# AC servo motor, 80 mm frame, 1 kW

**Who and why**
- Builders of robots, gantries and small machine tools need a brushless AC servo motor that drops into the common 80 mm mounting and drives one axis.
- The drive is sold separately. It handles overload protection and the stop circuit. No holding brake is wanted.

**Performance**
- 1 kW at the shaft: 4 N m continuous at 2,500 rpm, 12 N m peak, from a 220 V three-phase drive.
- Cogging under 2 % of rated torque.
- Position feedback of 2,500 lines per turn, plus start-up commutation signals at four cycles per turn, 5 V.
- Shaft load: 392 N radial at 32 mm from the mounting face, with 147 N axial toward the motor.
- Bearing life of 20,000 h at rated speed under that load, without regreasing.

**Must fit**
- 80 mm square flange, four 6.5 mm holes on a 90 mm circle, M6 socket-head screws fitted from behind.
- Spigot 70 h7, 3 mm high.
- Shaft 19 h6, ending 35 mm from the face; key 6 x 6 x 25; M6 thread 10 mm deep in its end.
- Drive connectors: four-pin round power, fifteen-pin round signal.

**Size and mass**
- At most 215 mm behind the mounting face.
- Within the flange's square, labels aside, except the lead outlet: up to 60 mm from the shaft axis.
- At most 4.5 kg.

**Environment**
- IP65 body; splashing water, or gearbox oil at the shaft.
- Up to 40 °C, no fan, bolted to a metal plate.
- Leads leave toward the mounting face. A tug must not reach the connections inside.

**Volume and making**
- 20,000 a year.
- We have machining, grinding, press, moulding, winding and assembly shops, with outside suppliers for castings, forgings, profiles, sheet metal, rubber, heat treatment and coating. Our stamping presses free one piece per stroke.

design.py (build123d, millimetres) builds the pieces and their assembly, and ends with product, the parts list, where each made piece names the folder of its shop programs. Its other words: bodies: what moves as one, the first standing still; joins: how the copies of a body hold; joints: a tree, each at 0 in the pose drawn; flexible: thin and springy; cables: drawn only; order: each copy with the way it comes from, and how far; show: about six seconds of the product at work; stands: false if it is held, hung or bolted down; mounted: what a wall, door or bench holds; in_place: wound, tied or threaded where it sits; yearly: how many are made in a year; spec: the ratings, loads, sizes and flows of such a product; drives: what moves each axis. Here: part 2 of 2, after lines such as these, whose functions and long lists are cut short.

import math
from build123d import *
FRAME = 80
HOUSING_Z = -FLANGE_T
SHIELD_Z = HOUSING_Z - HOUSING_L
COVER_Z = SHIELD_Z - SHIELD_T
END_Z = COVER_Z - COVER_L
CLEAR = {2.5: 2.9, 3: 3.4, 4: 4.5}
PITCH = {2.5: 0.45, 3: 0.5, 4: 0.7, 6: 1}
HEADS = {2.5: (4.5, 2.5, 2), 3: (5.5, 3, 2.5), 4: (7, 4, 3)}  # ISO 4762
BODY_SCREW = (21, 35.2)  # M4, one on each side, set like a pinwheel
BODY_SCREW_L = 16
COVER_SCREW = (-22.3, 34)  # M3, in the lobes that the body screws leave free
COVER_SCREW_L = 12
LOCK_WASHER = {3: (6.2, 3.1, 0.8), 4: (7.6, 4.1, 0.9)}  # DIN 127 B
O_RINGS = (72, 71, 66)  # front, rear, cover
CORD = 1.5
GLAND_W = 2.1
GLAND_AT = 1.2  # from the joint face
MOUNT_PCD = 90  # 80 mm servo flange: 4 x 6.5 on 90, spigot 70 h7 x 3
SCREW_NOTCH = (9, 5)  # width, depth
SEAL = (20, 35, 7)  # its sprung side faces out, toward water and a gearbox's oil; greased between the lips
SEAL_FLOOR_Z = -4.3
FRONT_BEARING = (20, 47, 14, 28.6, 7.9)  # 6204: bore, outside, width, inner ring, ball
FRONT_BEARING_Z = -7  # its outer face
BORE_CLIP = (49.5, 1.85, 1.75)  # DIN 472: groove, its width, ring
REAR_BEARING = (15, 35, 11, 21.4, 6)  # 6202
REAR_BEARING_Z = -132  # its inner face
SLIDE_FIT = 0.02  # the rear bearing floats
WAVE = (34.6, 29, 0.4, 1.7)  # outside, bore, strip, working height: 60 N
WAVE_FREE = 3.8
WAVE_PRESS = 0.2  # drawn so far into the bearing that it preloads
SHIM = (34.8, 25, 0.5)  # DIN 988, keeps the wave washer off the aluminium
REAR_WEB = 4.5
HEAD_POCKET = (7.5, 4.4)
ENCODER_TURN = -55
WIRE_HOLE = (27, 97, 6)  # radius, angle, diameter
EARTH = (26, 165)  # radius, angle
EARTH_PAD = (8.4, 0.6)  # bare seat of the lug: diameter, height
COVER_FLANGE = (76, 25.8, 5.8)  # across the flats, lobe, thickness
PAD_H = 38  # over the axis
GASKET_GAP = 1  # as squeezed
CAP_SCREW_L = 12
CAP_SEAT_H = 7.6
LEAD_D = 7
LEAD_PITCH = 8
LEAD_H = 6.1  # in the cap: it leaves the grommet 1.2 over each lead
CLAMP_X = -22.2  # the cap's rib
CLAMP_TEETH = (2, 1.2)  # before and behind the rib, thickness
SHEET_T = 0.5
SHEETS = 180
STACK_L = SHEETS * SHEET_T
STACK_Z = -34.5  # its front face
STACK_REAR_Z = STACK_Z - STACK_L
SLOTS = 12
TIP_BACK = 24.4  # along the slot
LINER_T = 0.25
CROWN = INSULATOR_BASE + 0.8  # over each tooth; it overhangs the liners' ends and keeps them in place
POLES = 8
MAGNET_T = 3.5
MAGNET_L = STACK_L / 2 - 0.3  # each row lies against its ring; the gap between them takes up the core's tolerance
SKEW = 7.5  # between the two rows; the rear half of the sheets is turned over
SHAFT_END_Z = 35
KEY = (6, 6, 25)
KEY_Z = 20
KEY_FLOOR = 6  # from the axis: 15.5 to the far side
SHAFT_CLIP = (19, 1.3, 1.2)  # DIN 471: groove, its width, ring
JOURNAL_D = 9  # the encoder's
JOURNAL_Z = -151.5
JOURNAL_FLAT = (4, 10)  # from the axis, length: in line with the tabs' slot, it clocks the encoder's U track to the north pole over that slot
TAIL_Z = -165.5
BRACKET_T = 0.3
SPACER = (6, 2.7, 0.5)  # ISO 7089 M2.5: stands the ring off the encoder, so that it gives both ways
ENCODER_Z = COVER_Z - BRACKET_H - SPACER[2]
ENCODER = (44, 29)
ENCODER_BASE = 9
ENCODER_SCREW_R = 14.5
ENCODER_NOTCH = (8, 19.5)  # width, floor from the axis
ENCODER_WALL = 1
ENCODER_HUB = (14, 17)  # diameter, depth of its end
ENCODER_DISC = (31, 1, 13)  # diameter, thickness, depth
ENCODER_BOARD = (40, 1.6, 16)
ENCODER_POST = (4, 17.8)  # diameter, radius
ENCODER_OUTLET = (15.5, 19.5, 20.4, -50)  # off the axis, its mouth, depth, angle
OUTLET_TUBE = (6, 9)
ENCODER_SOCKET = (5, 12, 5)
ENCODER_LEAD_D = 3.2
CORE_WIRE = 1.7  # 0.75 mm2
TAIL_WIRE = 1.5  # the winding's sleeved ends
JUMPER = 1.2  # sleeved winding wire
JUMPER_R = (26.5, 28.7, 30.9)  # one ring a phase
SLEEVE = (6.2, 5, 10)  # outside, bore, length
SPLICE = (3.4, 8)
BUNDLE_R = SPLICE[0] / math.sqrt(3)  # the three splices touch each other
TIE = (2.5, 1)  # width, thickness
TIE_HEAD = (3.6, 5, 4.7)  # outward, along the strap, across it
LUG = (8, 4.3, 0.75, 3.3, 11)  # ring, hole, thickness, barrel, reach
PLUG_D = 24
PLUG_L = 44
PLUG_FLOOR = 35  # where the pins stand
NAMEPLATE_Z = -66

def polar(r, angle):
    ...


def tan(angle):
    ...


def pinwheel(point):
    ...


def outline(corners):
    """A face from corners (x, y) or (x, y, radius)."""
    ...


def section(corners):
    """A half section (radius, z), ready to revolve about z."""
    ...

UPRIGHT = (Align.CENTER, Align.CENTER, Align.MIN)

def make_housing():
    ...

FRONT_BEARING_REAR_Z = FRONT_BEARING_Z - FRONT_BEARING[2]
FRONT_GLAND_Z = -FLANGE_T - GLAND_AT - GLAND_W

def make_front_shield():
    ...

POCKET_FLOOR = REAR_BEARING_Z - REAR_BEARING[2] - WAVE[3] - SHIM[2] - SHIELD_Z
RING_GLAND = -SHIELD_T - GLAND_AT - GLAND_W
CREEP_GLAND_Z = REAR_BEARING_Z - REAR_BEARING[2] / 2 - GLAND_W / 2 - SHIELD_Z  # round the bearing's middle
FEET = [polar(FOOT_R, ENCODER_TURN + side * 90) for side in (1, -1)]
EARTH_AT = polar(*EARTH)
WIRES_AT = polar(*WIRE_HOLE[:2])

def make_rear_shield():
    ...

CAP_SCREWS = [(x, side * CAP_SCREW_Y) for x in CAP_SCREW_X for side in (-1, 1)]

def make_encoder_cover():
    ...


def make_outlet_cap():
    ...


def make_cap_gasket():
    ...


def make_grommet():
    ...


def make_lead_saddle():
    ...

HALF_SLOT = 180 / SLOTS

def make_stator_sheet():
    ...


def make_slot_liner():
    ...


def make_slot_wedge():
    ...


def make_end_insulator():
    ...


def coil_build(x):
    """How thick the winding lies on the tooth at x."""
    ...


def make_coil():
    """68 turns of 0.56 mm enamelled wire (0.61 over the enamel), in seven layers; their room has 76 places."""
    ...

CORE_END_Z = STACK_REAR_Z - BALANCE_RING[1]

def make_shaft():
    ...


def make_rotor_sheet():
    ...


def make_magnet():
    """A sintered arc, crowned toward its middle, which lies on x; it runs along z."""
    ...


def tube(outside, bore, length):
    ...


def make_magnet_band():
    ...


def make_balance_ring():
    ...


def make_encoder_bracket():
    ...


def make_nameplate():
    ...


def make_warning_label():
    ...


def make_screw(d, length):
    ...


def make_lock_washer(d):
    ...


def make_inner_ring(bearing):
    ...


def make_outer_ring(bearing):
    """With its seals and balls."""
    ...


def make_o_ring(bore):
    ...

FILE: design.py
def make_shaft_seal():
    r, h, w = SEAL[0] / 2, (SEAL[1] - SEAL[0]) / 2, SEAL[2]
    case = [(0.93, 0), (1, 0.1), (1, 0.9), (0.93, 1), (0.76, 1), (0.72, 0.95), (0.72, 0.28)]
    lip = [(0.3, 0.28), (0.25, 0.42), (0.3, 0.56), (0.3, 0.76), (0.36, 0.8), (0.36, 0.88), (0.3, 0.95), (0.23, 0.95), (0, 0.72), (0.205, 0.28), (0.22, 0)]
    dust_lip = [(0.25, 0.02), (0.25, 0.2), (0, 0.1), (0, 0.04)]
    with BuildPart() as seal:
        with BuildSketch(Plane.XZ):
            add(outline([(r + a * h, b * w) for a, b in case] + [(r + a * w, b * w) for a, b in lip]))
            add(outline([(r + a * w, b * w) for a, b in dust_lip]))
            with Locations((r + 0.34 * w, 0.66 * w)):
                Circle(0.07 * w)  # garter spring
        revolve(axis=Axis.Z)
    return seal.part


def make_bore_circlip():
    outer, band, lug, hole, gap = BORE_CLIP[0] / 2, 4.4, 6.4, 2.5, 7.3
    reach, across = outer - lug + hole, gap / 2 + hole
    turn = math.asin(across / reach)
    with BuildPart() as ring:
        with BuildSketch() as flat:
            Circle(outer + band)
            with Locations((0, -0.2 * band)):
                Circle(outer - 0.8 * band, mode=Mode.SUBTRACT)
            with Locations(Rot(0, 0, math.degrees(turn))):
                with Locations((-gap / 4, -outer)):
                    Rectangle(2 * hole + gap / 2, 2 * lug)
            mirror(about=Plane.YZ)
            Circle(outer, mode=Mode.INTERSECT)
            Rectangle(gap, 2 * outer, align=(Align.CENTER, Align.MAX), mode=Mode.SUBTRACT)
            fillet(flat.vertices(), 0.2 * band)
            with Locations(*[(side * across, -reach * math.cos(turn)) for side in (-1, 1)]):
                Circle(hole / 2, mode=Mode.SUBTRACT)
        extrude(amount=BORE_CLIP[2])
    return ring.part


def make_shaft_circlip():
    inner, band, lug, hole, gap = SHAFT_CLIP[0] / 2, 2.6, 4, 2, 3.6
    across = gap / 2 + lug / 2
    with BuildPart() as ring:
        with BuildSketch() as flat:
            with Locations((0, 0.2 * band)):
                Circle(inner + 0.8 * band)
            with Locations((-across, -0.6 * inner), (across, -0.6 * inner)):
                Rectangle(lug, inner + lug, align=(Align.CENTER, Align.MAX))
            Circle(inner + lug, mode=Mode.INTERSECT)
            Circle(inner, mode=Mode.SUBTRACT)
            Rectangle(gap, inner + 2 * lug, align=(Align.CENTER, Align.MAX), mode=Mode.SUBTRACT)
            fillet(flat.vertices(), 0.15 * band)
            down = math.sqrt((inner + lug - hole) ** 2 - across**2)
            with Locations((-across, -down), (across, -down)):
                Circle(hole / 2, mode=Mode.SUBTRACT)
        extrude(amount=SHAFT_CLIP[2])
    return ring.part


def make_wave_washer():
    outside, bore, strip, high = WAVE
    wave = (high + WAVE_PRESS - strip) / 2
    rims = [Edge.make_spline([(*polar(d / 2, a), wave + wave * math.cos(math.radians(3 * a))) for a in range(0, 360, 10)], periodic=True) for d in (bore, outside)]
    with BuildPart() as washer:
        extrude(Face.make_surface_from_curves(*rims), amount=strip, dir=(0, 0, 1))
    return washer.part


def make_shim():
    return tube(*SHIM)


def make_spacer():
    return tube(*SPACER)


def make_key():
    with BuildPart() as key:
        with BuildSketch():
            SlotOverall(KEY[2], KEY[0])
        extrude(amount=KEY[1])
        chamfer(key.faces().sort_by(Axis.Z)[0].edges() + key.faces().sort_by(Axis.Z)[-1].edges(), 0.3)
    return key.part


# The encoder, bought as a closed unit with its lead on: origin on the face that its bracket holds
ENCODER_POSTS = [polar(ENCODER_POST[1], 120 * k) for k in range(3)]
OUTLET = Rot(0, 0, ENCODER_OUTLET[3]) * Pos(ENCODER_OUTLET[0], ENCODER_OUTLET[1], -ENCODER_OUTLET[2]) * Rot(90, 0, 0)  # z runs in


def encoder_plan(inset):
    """Round, with two notches for the driver."""
    with BuildSketch(mode=Mode.PRIVATE) as plan:
        Circle(ENCODER[0] / 2 - inset)
        with Locations(*[(0, side * (ENCODER_NOTCH[1] + 5)) for side in (-1, 1)]):
            Rectangle(ENCODER_NOTCH[0] + 2 * inset, 10 + 2 * inset, mode=Mode.SUBTRACT)
    return plan.sketch


def make_encoder_carrier():
    with BuildPart() as carrier:
        extrude(encoder_plan(0), amount=-ENCODER_BASE)
        with BuildSketch():
            with Locations(*ENCODER_POSTS):
                Circle(ENCODER_POST[0] / 2)
        extrude(amount=-ENCODER_BOARD[2])
        Hole(ENCODER_HUB[0] / 2 + 0.05)
        with BuildSketch():
            with Locations((ENCODER_SCREW_R, 0), (-ENCODER_SCREW_R, 0)):
                Circle(2.5 / 2)
        extrude(amount=-7, mode=Mode.SUBTRACT)
    return carrier.part


def make_encoder_hub():
    """The flat in its bore lies toward y; the disc is set to it."""
    nose, floor, r = JOURNAL_Z - ENCODER_Z, TAIL_Z - ENCODER_Z - 0.5, ENCODER_HUB[0] / 2
    with BuildPart() as hub:
        revolve(section([(JOURNAL_D / 2 + 0.3, nose), (r, nose), (r, -ENCODER_BASE - 0.1), (r + 2, -ENCODER_BASE - 0.1), (r + 2, -ENCODER_DISC[2]), (r, -ENCODER_DISC[2]),
                         (r, -ENCODER_HUB[1]), (CLEAR[4] / 2, -ENCODER_HUB[1]), (CLEAR[4] / 2, floor), (JOURNAL_D / 2, floor), (JOURNAL_D / 2, nose - 0.3)]), Axis.Z)
        flat, end = JOURNAL_FLAT[0] + SLIDE_FIT / 2, floor + JOURNAL_FLAT[1] - 0.5
        extrude(Plane.YZ * outline([(flat, floor), (JOURNAL_D / 2 + 0.1, floor), (JOURNAL_D / 2 + 0.1, end), (flat, end - 1)]), amount=JOURNAL_D / 3, both=True)
    return hub.part


def make_encoder_disc():
    return tube(ENCODER_DISC[0], ENCODER_HUB[0], ENCODER_DISC[1])


def make_encoder_board():
    """With its detector over the disc, and the line drivers and the lead's socket on its back."""
    _, thick, depth = ENCODER_BOARD
    with BuildPart() as board:
        extrude(Pos(0, 0, -depth) * encoder_plan((ENCODER[0] - ENCODER_BOARD[0]) / 2), amount=-thick)
        Hole(ENCODER_HUB[0] / 2 + 0.5)
        with Locations((-12.5, 0, 0.75 - depth)):
            Box(6, 8, 1.5)
        with Locations(Pos(0, 0, -depth - thick - 0.8)):
            with PolarLocations(12.5, 3, start_angle=80, angular_range=240):
                Box(4.4, 9, 1.6)
        with Locations(Rot(0, 0, ENCODER_OUTLET[3]) * Pos(ENCODER_OUTLET[0], 0, -depth - thick - ENCODER_SOCKET[2] / 2)):
            Box(*ENCODER_SOCKET)
    return board.part


def make_encoder_cap():
    base = Pos(0, 0, -ENCODER_BASE)
    with BuildPart() as cap:
        extrude(base * encoder_plan(0), amount=ENCODER_BASE - ENCODER[1])
        with Locations(OUTLET):
            Cylinder(OUTLET_TUBE[0] / 2, OUTLET_TUBE[1], align=UPRIGHT)
            Cylinder(ENCODER_LEAD_D / 2 + 0.1, OUTLET_TUBE[1], align=UPRIGHT, mode=Mode.SUBTRACT)
        extrude(base * encoder_plan(ENCODER_WALL), amount=ENCODER_BASE - ENCODER[1] + ENCODER_WALL, mode=Mode.SUBTRACT)
        Hole(HEADS[4][0] / 2 + 1)
    return cap.part


def make_wire_sleeve():
    return tube(*SLEEVE)


def make_splice():
    """The wires enter at both ends."""
    return tube(SPLICE[0], CORE_WIRE + 0.1, SPLICE[1])


def make_star_splice():
    return tube(SPLICE[0] + 1.2, 2 * JUMPER + 0.6, SPLICE[1])


def make_splice_tie():
    """Drawn tight round the three splices, with its head toward -x."""
    with BuildPart() as tie:
        with BuildSketch():
            for radius, mode in ((SPLICE[0] / 2 + TIE[1], Mode.ADD), (SPLICE[0] / 2, Mode.SUBTRACT)):
                add(outline([(*polar(BUNDLE_R + 2 * radius, 120 * k), radius) for k in range(3)]), mode=mode)
        extrude(amount=TIE[0] / 2, both=True)
        with Locations((-BUNDLE_R / 2 - SPLICE[0] / 2 - TIE_HEAD[0] / 2, 0, 0)):
            Box(*TIE_HEAD)
    return tie.part


def make_earth_lug():
    ring, hole, thick, barrel, reach = LUG
    with BuildPart() as lug:
        with BuildSketch():
            Circle(ring / 2)
            Rectangle(reach - 4, 0.85 * barrel, align=(Align.MIN, Align.CENTER))
            Circle(hole / 2, mode=Mode.SUBTRACT)
        extrude(amount=thick)
        with BuildSketch(Plane.YZ.offset(reach)):
            with Locations((0, barrel / 2)):
                Circle(barrel / 2)
                Circle(barrel / 2 - thick, mode=Mode.SUBTRACT)
        extrude(amount=-4.8)
    return lug.part


def make_plug_shell(sealed=False):
    """A round plug along z: cable clamp, or gland if sealed, at the origin, back shell, fluted coupling ring."""
    r = PLUG_D / 2
    with BuildPart() as shell:
        revolve(section([(LEAD_D / 2, 0), (5.5, 0, 1), (5.5, 8), (8.5, 11, 2), (9.5, 24), (r, 24, 1.5), (r, PLUG_L - 4, 1), (9, PLUG_L - 4), (9, PLUG_L), (8, PLUG_L),
                         (8, PLUG_FLOOR), (0, PLUG_FLOOR), (0, PLUG_FLOOR - 1), (LEAD_D / 2, PLUG_FLOOR - 1)]), Axis.Z)
        with BuildSketch(Plane.XY.offset(27)):
            with PolarLocations(r + 0.4, 18):
                Circle(0.9)
        extrude(amount=PLUG_L, mode=Mode.SUBTRACT)
        if sealed:  # the gland's nut, and the seal round the nose
            with BuildSketch(Plane.XY.offset(1.5)):
                RegularPolygon(8, 6, major_radius=False)
                Circle(5, mode=Mode.SUBTRACT)
            extrude(amount=7.5)
            with Locations((0, 0, PLUG_L - 2)):
                Torus(9, 0.6)
        else:
            with Locations((0, 0, 4.5)):  # the clamp's ears and screws
                with Locations((7, 0), (-7, 0)):
                    Box(6, 5, 6)
                    with Locations((0.4, 0)):
                        Cylinder(2, 9, rotation=(90, 0, 0))
        with Locations((0, 8, PLUG_L - 4.5)):  # its key
            Box(2, 1.6, 9)
    return shell.part


def make_plug_contacts(rings, d):
    """The pins, in rings of (radius, count)."""
    with BuildPart() as contacts:
        with BuildSketch():
            for radius, count in rings:
                with PolarLocations(radius, count, start_angle=45):
                    Circle(d / 2)
        extrude(amount=7.5)
    return contacts.part


# ================================================================ places
MOTOR = Plane(origin=(0, 0, FRAME / 2), x_dir=(0, 1, 0), z_dir=(1, 0, 0)).location
OVER = Rot(0, 180, 0)  # turned end for end about y


def at(z, xy=(0, 0), turn=0):
    return MOTOR * Pos(*xy, z) * Rot(0, 0, turn)


def spot(place, *point):
    return list((place * Pos(*point)).position)


CAP = Pos(COVER_Z, 0, FRAME / 2 + PAD_H + GASKET_GAP)
ENCODER_AT = at(ENCODER_Z, turn=ENCODER_TURN)
STACK_MID_Z = STACK_Z - STACK_L / 2
TEETH = [360 / SLOTS * k for k in range(SLOTS)]
MAGNET_ROWS = [(STACK_Z - MAGNET_L, SKEW / 2), (STACK_REAR_Z, -SKEW / 2)]
LUG_Z = COVER_Z - EARTH_PAD[1]
LUG_AT = at(LUG_Z, EARTH_AT, EARTH[1] - 102) * Rot(180, 0, 0)
SLEEVE_Z = COVER_Z + REAR_WEB + 0.5  # its inner end
SPLICE_Z = -159  # their front ends
BUNDLE_AT = polar(27.6, WIRE_HOLE[1])
SPLICE_TURNS = [WIRE_HOLE[1] + 90 + a for a in (120, 0, -120)]  # the innermost first
SPLICES = [tuple(Vector(*BUNDLE_AT) + Vector(*polar(BUNDLE_R, a)))[:2] for a in SPLICE_TURNS]
JUMPER_Z, STAR_Z = -135.6, -139.5
STAR_AT = at(STAR_Z, turn=5) * Pos(28.5, 0, 0) * Rot(-90, 0, 0)  # z runs away from the wires
PLUGS = [Plane(origin=(x, y, PLUG_D / 2), x_dir=(0, 0, 1), z_dir=(1, aside, 0)).location for x, y, aside in ((-12, 100, 0.1), (50, 126, 0.1))]  # power, encoder

if __name__ == "__main__":
    stator_sheet, rotor_sheet, magnet, coil = make_stator_sheet(), make_rotor_sheet(), make_magnet(), make_coil()
    liner, wedge, insulator, balance_ring = make_slot_liner(), make_slot_wedge(), make_end_insulator(), make_balance_ring()
    body_screw, cover_screw, cap_screw = make_screw(4, BODY_SCREW_L), make_screw(3, COVER_SCREW_L), make_screw(3, CAP_SCREW_L)
    foot_screw, bracket_screw, cover_washer, splice, plug = make_screw(3, 6), make_screw(2.5, 5), make_lock_washer(3), make_splice(), make_plug_shell()
    spacer = make_spacer()
    assembly = Compound(children=[
        at(HOUSING_Z) * make_housing(),  # Housing-1
        at(0) * make_front_shield(),  # Front shield-1
        at(SHIELD_Z) * make_rear_shield(),  # Rear shield-1
        at(COVER_Z) * make_encoder_cover(),  # Encoder cover-1
        CAP * make_outlet_cap(),  # Outlet cap-1
        CAP * Pos(0, 0, -GASKET_GAP) * make_cap_gasket(),  # Cap gasket-1
        CAP * make_grommet(),  # Grommet-1
        CAP * make_lead_saddle(),  # Lead saddle-1
        *[at(STACK_REAR_Z + k * SHEET_T) * stator_sheet for k in range(SHEETS)],  # Stator sheet
        *[at(STACK_MID_Z, turn=a + HALF_SLOT) * liner for a in TEETH],  # Slot liner
        at(STACK_Z) * insulator,  # End insulator-1
        at(STACK_REAR_Z) * OVER * insulator,  # End insulator-2
        *[at(STACK_MID_Z, turn=a) * coil for a in TEETH],  # Coil
        *[at(STACK_MID_Z, turn=a + HALF_SLOT) * Pos(TIP_BACK + LINER_T, 0, 0) * Rot(0, 90, 0) * wedge for a in TEETH],  # Slot wedge
        STAR_AT * make_star_splice(),  # Star splice-1
        at(0) * make_shaft(),  # Shaft-1
        at(STACK_Z) * balance_ring,  # Balance ring-1
        at(CORE_END_Z) * balance_ring,  # Balance ring-2
        *[at(STACK_Z - (k + 1) * SHEET_T) * rotor_sheet for k in range(SHEETS // 2)],  # Rotor sheet
        *[at(STACK_Z - k * SHEET_T) * OVER * rotor_sheet for k in range(SHEETS // 2, SHEETS)],  # Rotor sheet
        *[at(z, turn=skew + 360 / POLES * k) * magnet for z, skew in MAGNET_ROWS for k in range(POLES)],  # Magnet
        at(STACK_REAR_Z) * make_magnet_band(),  # Magnet band-1
        at(KEY_Z, (0, KEY_FLOOR)) * Rot(-90, 0, 90) * make_key(),  # Key-1
        at(FRONT_BEARING_REAR_Z) * make_outer_ring(FRONT_BEARING),  # Front bearing outer-1
        at(FRONT_BEARING_REAR_Z) * make_inner_ring(FRONT_BEARING),  # Front bearing inner-1
        at(REAR_BEARING_Z - REAR_BEARING[2]) * make_outer_ring(REAR_BEARING),  # Rear bearing outer-1
        at(REAR_BEARING_Z - REAR_BEARING[2]) * make_inner_ring(REAR_BEARING),  # Rear bearing inner-1
        at(FRONT_BEARING_REAR_Z - BORE_CLIP[2]) * make_bore_circlip(),  # Bore circlip-1
        at(FRONT_BEARING_Z) * make_shaft_circlip(),  # Shaft circlip-1
        at(SHIELD_Z + POCKET_FLOOR) * make_shim(),  # Shim-1
        at(SHIELD_Z + POCKET_FLOOR + SHIM[2]) * make_wave_washer(),  # Wave washer-1
        at(SEAL_FLOOR_Z) * make_shaft_seal(),  # Shaft seal-1
        at(FRONT_GLAND_Z + GLAND_W / 2) * make_o_ring(O_RINGS[0]),  # Front O-ring-1
        at(SHIELD_Z + GLAND_AT + GLAND_W / 2) * make_o_ring(O_RINGS[1]),  # Rear O-ring-1
        at(SHIELD_Z + RING_GLAND + GLAND_W / 2) * make_o_ring(O_RINGS[2]),  # Cover O-ring-1
        at(SHIELD_Z + CREEP_GLAND_Z + GLAND_W / 2) * make_o_ring(REAR_BEARING[1]),  # Bearing O-ring-1
        at(COVER_Z, turn=ENCODER_TURN) * make_encoder_bracket(),  # Encoder bracket-1
        ENCODER_AT * make_encoder_carrier(),  # Encoder carrier-1
        at(ENCODER_Z) * make_encoder_hub(),  # Encoder hub-1
        ENCODER_AT * Pos(0, 0, -ENCODER_DISC[2] - ENCODER_DISC[1]) * make_encoder_disc(),  # Encoder disc-1
        ENCODER_AT * make_encoder_board(),  # Encoder board-1
        ENCODER_AT * make_encoder_cap(),  # Encoder cap-1
        at(ENCODER_Z - ENCODER_HUB[1]) * OVER * make_lock_washer(4),  # Hub washer-1
        at(ENCODER_Z - ENCODER_HUB[1] - LOCK_WASHER[4][2]) * OVER * make_screw(4, 12),  # Hub screw-1
        *[ENCODER_AT * Pos(side * ENCODER_SCREW_R, 0, 0) * spacer for side in (-1, 1)],  # Bracket spacer
        *[ENCODER_AT * Pos(side * ENCODER_SCREW_R, 0, SPACER[2] + BRACKET_T) * bracket_screw for side in (-1, 1)],  # Bracket screw
        *[at(COVER_Z - BRACKET_T, p) * OVER * foot_screw for p in FEET],  # Foot screw
        at(SLEEVE_Z - SLEEVE[2], WIRES_AT) * make_wire_sleeve(),  # Wire sleeve-1
        *[at(SPLICE_Z - SPLICE[1], p) * splice for p in SPLICES],  # Phase splice
        at(SPLICE_Z - SPLICE[1] / 2, BUNDLE_AT, SPLICE_TURNS[1]) * make_splice_tie(),  # Splice tie-1
        LUG_AT * make_earth_lug(),  # Earth lug-1
        LUG_AT * Pos(0, 0, LUG[2]) * make_lock_washer(4),  # Earth washer-1
        LUG_AT * Pos(0, 0, LUG[2] + LOCK_WASHER[4][2]) * make_screw(4, 8),  # Earth screw-1
        *[at(-SCREW_NOTCH[1], p) * body_screw for p in pinwheel(BODY_SCREW)],  # Body screw
        *[at(COVER_Z + HEAD_POCKET[1], p) * OVER * body_screw for p in pinwheel(BODY_SCREW)],  # Body screw
        *[at(COVER_Z - COVER_FLANGE[2], p) * OVER * cover_washer for p in pinwheel(COVER_SCREW)],  # Cover washer
        *[at(COVER_Z - COVER_FLANGE[2] - LOCK_WASHER[3][2], p) * OVER * cover_screw for p in pinwheel(COVER_SCREW)],  # Cover screw
        *[CAP * Pos(*p, CAP_SEAT_H) * cap_screw for p in CAP_SCREWS],  # Cap screw
        PLUGS[0] * make_plug_shell(sealed=True),  # Power plug-1
        PLUGS[0] * Pos(0, 0, PLUG_FLOOR) * make_plug_contacts([(3.8, 4)], 1.5),  # Power pins-1
        PLUGS[1] * plug,  # Encoder plug-1
        PLUGS[1] * Pos(0, 0, PLUG_FLOOR) * make_plug_contacts([(2.4, 5), (5.2, 10)], 1),  # Encoder pins-1
        Pos(NAMEPLATE_Z, 0, FRAME) * make_nameplate(),  # Nameplate-1
        at(END_Z) * OVER * make_warning_label(),  # Warning label-1
    ])


# ================================================================ wiring
def cable(d, finish, corners, place=MOTOR):
    """Straight runs between corners, joined by bends of a little over three diameters' radius."""
    spots = [Vector(spot(place, *c)) for c in corners]
    ways = [(b - a).normalized() for a, b in zip(spots, spots[1:])]
    through = [(spots[0], ways[0])]
    for corner, before, after in zip(spots[1:], ways, ways[1:]):
        reach = 3.1 * d * tan(before.get_angle(after) / 2)
        through += [(corner - before * reach, before), (corner + after * reach, after)]
    through.append((spots[-1], ways[-1]))
    return {"d": d, "finish": finish, "through": [["stator", [round(v, 2) for v in p], [round(v, 3) for v in way]] for p, way in through]}


def on_coil(r, angle):
    """The top of a coil's rear end turn."""
    return (*polar(r, angle), STACK_REAR_Z - CROWN - coil_build(r))


def round_to(r, start, end, z):
    steps = max(round(abs(end - start) / 30), 1)
    return [(*polar(r, start + (end - start) * k / steps), z) for k in range(steps + 1)]


LEAD_Y = PAD_H + GASKET_GAP + LEAD_H
SHEATH_Z = COVER_Z + CLAMP_X - CLAMP_TEETH[0] - 2  # the sheaths end behind the saddle's last tooth
LOOP_Z = -183  # where the service loops leave the window
# Each core (U, V, W, earth): its angle in the sheath; where it drops through the window (x, z); its loop's radius, far angle and way back (z). The earth's is the longest.
CORES = [(-135, -4, -180.2, 25.9, 175, -172.4), (45, -2.2, -182.2, 27.6, 175, -172.4), (135, -4.6, -183, 29.3, 175, -172.4), (-45, -1.2, -180, 24.1, 215, -168)]


def in_motor(place, *point):
    return tuple((MOTOR.inverse() * place * Pos(*point)).position)


def core(k, colour, end):
    """From the power lead's sheath through the window, and in a loop beside the encoder to its terminal."""
    angle, x, z, r, far, back = CORES[k]
    start = Vector(-LEAD_PITCH / 2, LEAD_Y) + Vector(*polar(1.25, angle))
    loop = [*round_to(r, 125, far, LOOP_Z), *round_to(r, far, far - 60, back)]
    return cable(CORE_WIRE, colour, [(start.X, start.Y, SHEATH_Z), (start.X, start.Y, z), (x, math.sqrt(r * r - x * x), z), *loop, (*end[0][:2], back), *end])


def phase(k, colour):
    """From the power lead through a splice and the sleeve to every third coil, two in series each way round, and on to the star point."""
    r, first = JUMPER_R[k], 90 + 30 * k
    passing = tuple(Vector(*WIRES_AT) + Vector(*polar(1, SPLICE_TURNS[k])))[:2]
    crimp = (*SPLICES[k], SPLICE_Z - SPLICE[1] / 2)
    wires = [core(k, colour, [crimp]),
             cable(TAIL_WIRE, colour, [crimp, (*SPLICES[k], SPLICE_Z + 1), (*passing, SLEEVE_Z - SLEEVE[2] - 1), (*passing, STAR_Z + (-1, -1.5, 1.2)[k]),
                                       (*polar(r, first - 2), STAR_Z + (5.5, 2, 1.6)[k]), on_coil(r, first - 2)])]
    for a in range(first, first + 360, 90):
        wires.append(cable(JUMPER, "copper", [on_coil(r, a + 2), *round_to(r, a + 2, a + 88, JUMPER_Z), on_coil(r, a + 88)]))
    far = first + 178
    ends = [in_motor(STAR_AT, *polar(0.85, 180 - 120 * k), z) for z in (-3, SPLICE[1] / 2)]
    wires.append(cable(JUMPER, "copper", [on_coil(r, far), *round_to(r, far, 345, STAR_Z), *ends]))
    return wires


earth_wire = core(3, "#9bc21e plastic", [in_motor(LUG_AT, LUG[4] + 5.5, 0, LUG[3] / 2), in_motor(LUG_AT, LUG[4] - 3, 0, LUG[3] / 2)])
PAIRS_Z = SHEATH_Z - 8.1  # where they drop through the window
encoder_pairs = cable(ENCODER_LEAD_D, "black plastic", [(LEAD_PITCH / 2, LEAD_Y, PAIRS_Z + 10), (LEAD_PITCH / 2, LEAD_Y, PAIRS_Z), (LEAD_PITCH / 2, 27.5, PAIRS_Z), (*polar(30, 45), PAIRS_Z + 2),
                                                        (*polar(30, 5), PAIRS_Z + 6), in_motor(ENCODER_AT * OUTLET, 0, 0, -9.5), in_motor(ENCODER_AT * OUTLET, 0, 0, ENCODER_OUTLET[1] - ENCODER_SOCKET[1] / 2)])
LOOPS = [[(-97, 27, 86), (-84, 72, 81), (-110, 114, 124), (-145, 75, 79), (-116, 70, 67), (-75, 81, 45)],
         [(-101, 37, 86), (-82, 83, 109), (-156, 37, 130), (-135, 43, 82), (-108, 64, 63), (-30, 88, 58)]]
leads = [cable(LEAD_D, "black rubber", [spot(MOTOR, side * LEAD_PITCH / 2, LEAD_Y, SHEATH_Z), spot(MOTOR, side * LEAD_PITCH / 2, LEAD_Y, bend), *loop,
                                        spot(plug_at, 0, 0, -16), spot(plug_at, 0, 0, PLUG_FLOOR - 1)], Location())
         for side, bend, loop, plug_at in zip((-1, 1), (-149, -153), LOOPS, PLUGS)]


# ================================================================ product
def copies(name, count, first=1):
    return [f"{name}-{k}" for k in range(first, first + count)]


def put(names, way, travel):
    return {"put": names if isinstance(names, list) else [names], "from": way, "travel": travel}


def tapped(d, places, start, end):
    return [{"male": False, "d": d, "pitch": PITCH[d], "from": [*p, start], "to": [*p, end]} for p in places]


def outward(angle):
    return [0, *polar(1, angle)]


FRONT, REAR, ABOVE = [1, 0, 0], [-1, 0, 0], [0, 0, 1]
STATOR_SHEETS, ROTOR_SHEETS = copies("Stator sheet", SHEETS), copies("Rotor sheet", SHEETS)
COILS, LINERS, WEDGES, MAGNETS = copies("Coil", SLOTS), copies("Slot liner", SLOTS), copies("Slot wedge", SLOTS), copies("Magnet", 2 * POLES)
LOCKED = [("Body screw", 8, "Housing-1"), ("Cap screw", 4, "Encoder cover-1"), ("Foot screw", 2, "Rear shield-1"), ("Bracket screw", 2, "Encoder carrier-1"), ("Hub screw", 1, "Shaft-1")]
ENCODER_UNIT = "optical incremental encoder 44 mm, 9 mm hollow shaft with a flat, 2500 lines with U V W for 8 poles, 5 V 0.15 A, with its screened lead"
FRONT_UNIT, REAR_UNIT = "deep groove ball bearing 6204-2RS C3, 20 x 47 x 14", "deep groove ball bearing 6202-2RS C3, 15 x 35 x 11"
POWER_UNIT, SIGNAL_UNIT = "round power plug, 4 pins, with cable gland, IP65 when coupled, 500 V 15 A", "round signal plug, 15 pins, 50 V 2 A"

product = {
    "name": "AC servo motor, 80 mm frame, 1 kW",
    "yearly": 20000,
    "pieces": {
        "Housing": {"folder": "housing", "material": "aluminium 6063-T6", "finish": "black anodised"},
        "Front shield": {"folder": "front_shield", "material": "aluminium A380", "finish": "black paint"},
        "Rear shield": {"folder": "rear_shield", "material": "aluminium A380", "finish": "black paint"},
        "Encoder cover": {"folder": "encoder_cover", "material": "aluminium A380", "finish": "black paint"},
        "Outlet cap": {"folder": "outlet_cap", "material": "PA6-GF30 V0", "finish": "black plastic"},
        "Cap gasket": {"folder": "cap_gasket", "material": "rubber NBR", "finish": "black rubber"},
        "Grommet": {"folder": "grommet", "material": "rubber NBR", "finish": "black rubber"},
        "Lead saddle": {"folder": "lead_saddle", "material": "PA6-GF30 V0", "finish": "black plastic"},
        "Stator sheet": {"folder": "stator_sheet", "material": "electrical steel M400-50A", "finish": "steel"},
        "Slot liner": {"folder": "slot_liner", "material": "PET", "finish": "white plastic", "flexible": True},
        "Slot wedge": {"folder": "slot_wedge", "material": "PET", "finish": "white plastic", "flexible": True},
        "End insulator": {"folder": "end_insulator", "material": "PBT-GF30 V0", "finish": "#e6dfc8 plastic"},
        "Shaft": {"folder": "shaft", "material": "steel C45", "finish": "bright steel"},
        "Rotor sheet": {"folder": "rotor_sheet", "material": "electrical steel M400-50A", "finish": "steel"},
        "Balance ring": {"folder": "balance_ring", "material": "aluminium 6061-T6", "finish": "aluminium"},
        "Encoder bracket": {"folder": "encoder_bracket", "material": "stainless spring steel 301", "finish": "stainless steel", "flexible": True},
        "Nameplate": {"folder": "nameplate", "material": "PET", "finish": "#c4d0e0 plastic"},
        "Warning label": {"folder": "warning_label", "material": "PET", "finish": "#c9b25a plastic"},
        # Wire and tape are bought on the reel; the maker winds coils and band in place, and each is listed as it lies wound
        "Coil": {"bought": "enamelled copper winding wire 0.56 mm, class F, 68 turns, 220 V 2.2 A", "material": "copper", "finish": "copper", "grams": 32.5},
        "Magnet band": {"bought": "glass-fibre banding tape with epoxy", "material": "glass fibre", "finish": "#b9b07a plastic", "grams": 6},
        "Magnet": {"bought": f"sintered NdFeB arc magnet N42SH 14.4 x {MAGNET_T} x {MAGNET_L}", "material": "neodymium", "finish": "nickel", "grams": 14},
        "Key": {"bought": "parallel key DIN6885 A 6 x 6 x 25, steel C45", "material": "steel C45", "finish": "bright steel", "grams": 6.7},
        "Front bearing outer": {"bought": FRONT_UNIT, "material": "bearing steel", "finish": "bright steel", "grams": 74},
        "Front bearing inner": {"bought": FRONT_UNIT, "material": "bearing steel", "finish": "bright steel", "grams": 32},
        "Rear bearing outer": {"bought": REAR_UNIT, "material": "bearing steel", "finish": "bright steel", "grams": 32},
        "Rear bearing inner": {"bought": REAR_UNIT, "material": "bearing steel", "finish": "bright steel", "grams": 13},
        "Bore circlip": {"bought": "bore circlip DIN 472 47 x 1.75, groove 49.5 x 1.85", "material": "spring steel", "finish": "blackened spring steel", "grams": 6.5, "flexible": True},
        "Shaft circlip": {"bought": "shaft circlip DIN 471 20 x 1.2, groove 19 x 1.3", "material": "spring steel", "finish": "blackened spring steel", "grams": 1.3, "flexible": True},
        "Wave washer": {"bought": f"wave spring washer for bearing 6202, 34.6 x 29 x 0.4, {WAVE_FREE} free, 60 N at {WAVE[3]}", "material": "spring steel", "finish": "bright steel", "grams": 0.9, "flexible": True},
        "Shim": {"bought": "shim ring 25 x 35 x 0.5, steel, DIN 988", "material": "steel", "finish": "bright steel", "grams": 1.8},
        "Shaft seal": {"bought": "rotary shaft seal 20 x 35 x 7, type AS, fkm", "material": "rubber", "finish": "black rubber", "grams": 10},
        "Front O-ring": {"bought": f"ORING {O_RINGS[0]}x{CORD}"},
        "Rear O-ring": {"bought": f"ORING {O_RINGS[1]}x{CORD}"},
        "Cover O-ring": {"bought": f"ORING {O_RINGS[2]}x{CORD}"},
        "Bearing O-ring": {"bought": f"ORING {REAR_BEARING[1]}x{CORD}"},
        "Encoder carrier": {"bought": ENCODER_UNIT, "material": "aluminium", "finish": "aluminium", "grams": 42, "threads": tapped(2.5, [(ENCODER_SCREW_R, 0), (-ENCODER_SCREW_R, 0)], 0, -7)},
        "Encoder hub": {"bought": ENCODER_UNIT, "material": "stainless steel", "finish": "stainless steel", "grams": 18},
        "Encoder disc": {"bought": ENCODER_UNIT, "material": "glass", "finish": "chrome", "grams": 1.5},
        "Encoder board": {"bought": ENCODER_UNIT, "material": "FR4", "finish": "green plastic", "grams": 6},
        "Encoder cap": {"bought": ENCODER_UNIT, "material": "aluminium", "finish": "grey paint", "grams": 12},
        "Wire sleeve": {"bought": "silicone glass-fibre sleeving 5 x 6.2, 4 kV", "material": "silicone", "finish": "#e8e0c0 plastic", "grams": 0.2},
        "Phase splice": {"bought": "crimp butt terminal 0.5-1.5 mm2 in heat-shrink, 600 V 19 A", "material": "copper, tinned", "finish": "black plastic", "grams": 0.4},
        "Splice tie": {"bought": "cable tie 2.5 x 100, heat-stabilised nylon, 80 N, 125 C", "material": "pa66", "finish": "natural white nylon", "grams": 0.1, "flexible": True},
        "Star splice": {"bought": "crimp terminal for three wires, 2.5 mm2, in class F sleeving, 600 V", "material": "copper, tinned", "finish": "#e8e0c0 plastic", "grams": 0.6},
        "Earth lug": {"bought": "crimp ring terminal M4, bare, 0.5-1.5 mm2, earth", "material": "copper, tinned", "finish": "tin", "grams": 0.6},
        "Earth washer": {"bought": "spring lock washer M4, DIN 127 B, 4.1 x 7.6 x 0.9", "material": "zinc steel", "finish": "zinc steel", "grams": 0.2},
        "Hub washer": {"bought": "spring lock washer M4, DIN 127 B, 4.1 x 7.6 x 0.9", "material": "zinc steel", "finish": "zinc steel", "grams": 0.2},
        "Cover washer": {"bought": "spring lock washer M3, DIN 127 B, 3.1 x 6.2 x 0.8", "material": "zinc steel", "finish": "zinc steel", "grams": 0.1},
        "Body screw": {"bought": f"ISO4762 M4x{BODY_SCREW_L}", "finish": "zinc steel"},
        "Cover screw": {"bought": f"ISO4762 M3x{COVER_SCREW_L}", "finish": "zinc steel"},
        "Cap screw": {"bought": f"ISO4762 M3x{CAP_SCREW_L}", "finish": "zinc steel"},
        "Foot screw": {"bought": "ISO4762 M3x6", "finish": "zinc steel"},
        "Bracket screw": {"bought": "ISO4762 M2.5x5", "finish": "zinc steel"},
        "Bracket spacer": {"bought": "ISO7089 M2.5", "finish": "zinc steel"},
        "Hub screw": {"bought": "ISO4762 M4x12", "finish": "zinc steel"},
        "Earth screw": {"bought": "ISO4762 M4x8", "finish": "zinc steel"},
        "Power plug": {"bought": POWER_UNIT, "material": "PA6", "finish": "black plastic", "grams": 20},

        "Power pins": {"bought": POWER_UNIT, "material": "brass", "finish": "brass", "grams": 0.5},
        "Encoder plug": {"bought": SIGNAL_UNIT, "material": "PA6", "finish": "black plastic", "grams": 20},
        "Encoder pins": {"bought": SIGNAL_UNIT, "material": "brass", "finish": "brass", "grams": 0.8},
    },
    "bodies": {
        "stator": ["Housing-1"],
        "rotor": ["Shaft-1", "Balance ring-1", "Balance ring-2", *ROTOR_SHEETS, *MAGNETS, "Magnet band-1", "Key-1", "Front bearing inner-1", "Rear bearing inner-1",
                  "Shaft circlip-1", "Encoder hub-1", "Encoder disc-1", "Hub washer-1", "Hub screw-1"],
    },
    "joins": [
        *[[a, b, "glue"] for core in (STATOR_SHEETS, ROTOR_SHEETS) for a, b in zip(core, core[1:])],  # bonding varnish makes each core one block
        # Every sheet sits tight, the stator's shrunk in on retaining compound and the rotor's pressed on; one in each third of a core is listed
        *[[sheet, seat, "press"] for core, seat in ((STATOR_SHEETS, "Housing-1"), (ROTOR_SHEETS, "Shaft-1")) for sheet in core[SHEETS // 6::SHEETS // 3]],
        # Dipping varnish bonds insulators, liners, wedges and coils to all that they touch; one neighbour of each is listed
        ["End insulator-1", STATOR_SHEETS[-1], "glue"], ["End insulator-2", STATOR_SHEETS[0], "glue"],
        *[[liner, coil, "glue"] for liner, coil in zip(LINERS, COILS)],
        *[[wedge, coil, "glue"] for wedge, coil in zip(WEDGES, COILS)],
        *[[coil, "End insulator-1", "tie"] for coil in COILS],  # each is wound over both insulators
        ["Balance ring-1", "Shaft-1", "press"], ["Balance ring-2", "Shaft-1", "press"],
        *[[magnet, f"Balance ring-{1 + k // POLES}", "glue"] for k, magnet in enumerate(MAGNETS)],
        *[["Magnet band-1", magnet, "tie"] for magnet in MAGNETS],
        ["Key-1", "Shaft-1", "press"],
        ["Front bearing inner-1", "Shaft-1", "press"], ["Rear bearing inner-1", "Shaft-1", "press"],
        ["Front bearing outer-1", "Front shield-1", "press"], ["Front bearing outer-1", "Front shield-1", "glue"],  # retaining compound for 175 C
        ["Shaft seal-1", "Front shield-1", "press"],
        # Thread locker. The encoder's hub is driven by its flat, and drawn against a shoulder that holds 1.3 N m; it takes 0.05 at the hardest start either way.
        *[[screw, tapped_piece, "glue"] for name, count, tapped_piece in LOCKED for screw in copies(name, count)],
        ["Wire sleeve-1", "Rear shield-1", "press"],
        *[["Splice tie-1", splice, "tie"] for splice in copies("Phase splice", 3)],
        ["Nameplate-1", "Housing-1", "glue"], ["Warning label-1", "Encoder cover-1", "glue"],
    ],
    "joints": [{"name": "shaft", "type": "hinge", "on": "stator", "moves": "rotor", "at": spot(MOTOR, 0, 0, FRONT_BEARING_Z - FRONT_BEARING[2] / 2), "axis": FRONT}],
    # 136 turns in series a phase on 0.84 mWb a tooth: 58 V at 1000 rpm. 4.4 A give 4.3 N m cold and 4 with the magnets at 90 C; 12 N m take 13 A cold and 13.8 A hot.
    # All twelve coils work on all sixteen magnets; one of each is named
    "drives": [{"joint": "shaft", "by": ["Coil-1", "Magnet-1"], "rated": 4, "peak": 12, "speed": 2500 * 6, "brake": False}],
    # Rails, both from the servo drive, which also holds the overload protection and the stop circuit:
    #   U, V, W, 220 V, 4.4 A (13.8 A peak): power plug, 4 x 0.75 mm2 lead, three splices, tails, two paths of two coils a phase (wound opposite ways; 2.1 ohm between lines), star splice
    #   earth: power plug, green-yellow core, lug on its own screw in the rear shield; bare joint faces and threads carry it on to housing, core and cover
    #   5 V and 0 V, 0.15 A, and the pairs A, B, Z, U, V, W: encoder plug, screened lead, socket on the encoder's board
    "cables": [*leads, *phase(0, "red plastic"), *phase(1, "yellow plastic"), *phase(2, "blue plastic"), earth_wire, encoder_pairs],
    "order": [
        {"group": "stator", "steps": [
            {"put": STATOR_SHEETS[:1]},
            *[put(sheet, FRONT, 1) for sheet in STATOR_SHEETS[1:]],
            put(LINERS, FRONT, 100),
            put("End insulator-1", FRONT, 15),
            put("End insulator-2", REAR, 15),
            {"put": COILS, "in_place": "wound"},
            put(WEDGES, FRONT, 110),
            put("Star splice-1", REAR, 15),
        ]},
        {"group": "rotor", "steps": [
            {"put": ["Shaft-1"]},
            put("Balance ring-1", REAR, 140),
            {"group": "pack", "steps": [{"put": ROTOR_SHEETS[:1]}, *[put(sheet, REAR, 1) for sheet in ROTOR_SHEETS[1:]]]},
            put("@pack", REAR, 135),
            put("Balance ring-2", REAR, 45),
            *[put(f"Magnet-{1 + k + POLES * row}", outward(skew + 360 / POLES * k), 15) for row, (_, skew) in enumerate(MAGNET_ROWS) for k in range(POLES)],
            {"put": ["Magnet band-1"], "in_place": "wound"},
            put(["Rear bearing inner-1", "Rear bearing outer-1"], REAR, 40),
            {"group": "front", "steps": [
                {"put": ["Front shield-1"]},
                put(["Front bearing outer-1", "Front bearing inner-1"], REAR, 25),
                put("Bore circlip-1", REAR, 10),
                put("Front O-ring-1", REAR, 20),
            ]},
            put("@front", FRONT, 65),
            put("Shaft circlip-1", FRONT, 45),
            put("Shaft seal-1", FRONT, 45),
        ]},
        {"group": "rear", "steps": [
            {"put": ["Rear shield-1"]},
            put("Shim-1", FRONT, 20),
            put("Wave washer-1", FRONT, 20),
            put("Bearing O-ring-1", FRONT, 15),
            put("Rear O-ring-1", FRONT, 10),
            put("Cover O-ring-1", REAR, 10),
            put("Wire sleeve-1", REAR, 15),
        ]},
        {"group": "encoder", "steps": [
            {"put": ["Encoder carrier-1", "Encoder hub-1", "Encoder disc-1", "Encoder board-1", "Encoder cap-1"]},
            put(copies("Bracket spacer", 2), FRONT, 10),
            put("Encoder bracket-1", FRONT, 10),
            put(copies("Bracket screw", 2), FRONT, 15),
        ]},
        {"put": ["Housing-1"]},
        put("@stator", FRONT, 140),  # into the housing at 150 C, in a jig that takes the pack by its notch and the housing by two screw holes
        put("@rotor", FRONT, 170),
        put(copies("Body screw", 4), FRONT, 25),
        put("@rear", REAR, 40),
        put(copies("Body screw", 4, 5), REAR, 25),
        put("Earth lug-1", REAR, 25),
        put("Earth washer-1", REAR, 25),
        put("Earth screw-1", REAR, 25),
        put("@encoder", REAR, 25),
        put("Hub washer-1", REAR, 20),
        put("Hub screw-1", REAR, 30),
        # Direct current from U to V holds the rotor; the encoder is turned in its slots to the edge of its U track, and screwed down there
        put(copies("Foot screw", 2), REAR, 45),
        *[put(splice, REAR, 25) for splice in copies("Phase splice", 3)],
        {"put": ["Splice tie-1"], "in_place": "tied"},
        # Both leads have no plugs yet: their free ends go out through the window, and cover, gasket, saddle and grommet slide home along them; the plugs are soldered on last
        put("Encoder cover-1", REAR, 45),
        put(copies("Cover washer", 4), REAR, 45),
        put(copies("Cover screw", 4), REAR, 55),
        put("Cap gasket-1", ABOVE, 10),
        put("Lead saddle-1", ABOVE, 15),
        put("Grommet-1", ABOVE, 15),
        put("Outlet cap-1", ABOVE, 20),
        put(copies("Cap screw", 4), ABOVE, 25),
        put(["Power plug-1", "Power pins-1"], ABOVE, 30),
        put(["Encoder plug-1", "Encoder pins-1"], ABOVE, 30),
        put("Key-1", ABOVE, 15),
        put("Nameplate-1", ABOVE, 10),
        put("Warning label-1", REAR, 10),
    ],
    "show": [{"move": {"shaft": 90}, "seconds": 0.7}, {"move": {"shaft": 180}, "seconds": 0.7}, {"move": {"shaft": 360}, "seconds": 0.9},
             {"move": {"shaft": -180}, "seconds": 1.2}, {"move": {"shaft": 1080}, "seconds": 2.5, "steady": True}],
    "spec": {
        "grams": 3800,
        "volts": 220, "watts": 1000, "ip": 65,  # watts at the shaft; IP65 holds for the body and the coupled power plug, not for the signal plug
        "mates": [["Front shield-1", f"PCD {MOUNT_PCD}"], ["Shaft-1", "M6"]],
        "loads": [{"on": "Shaft-1", "newtons": 392, "way": [0, 0, -1], "at": spot(MOTOR, 0, 0, 32)}, {"on": "Shaft-1", "newtons": 147, "way": REAR, "at": spot(MOTOR, 0, 0, SHAFT_END_Z)},
                  {"joint": "shaft", "newton_metres": 12}],
    },
    "stands": False,
    "mounted": ["Front shield-1"],
}
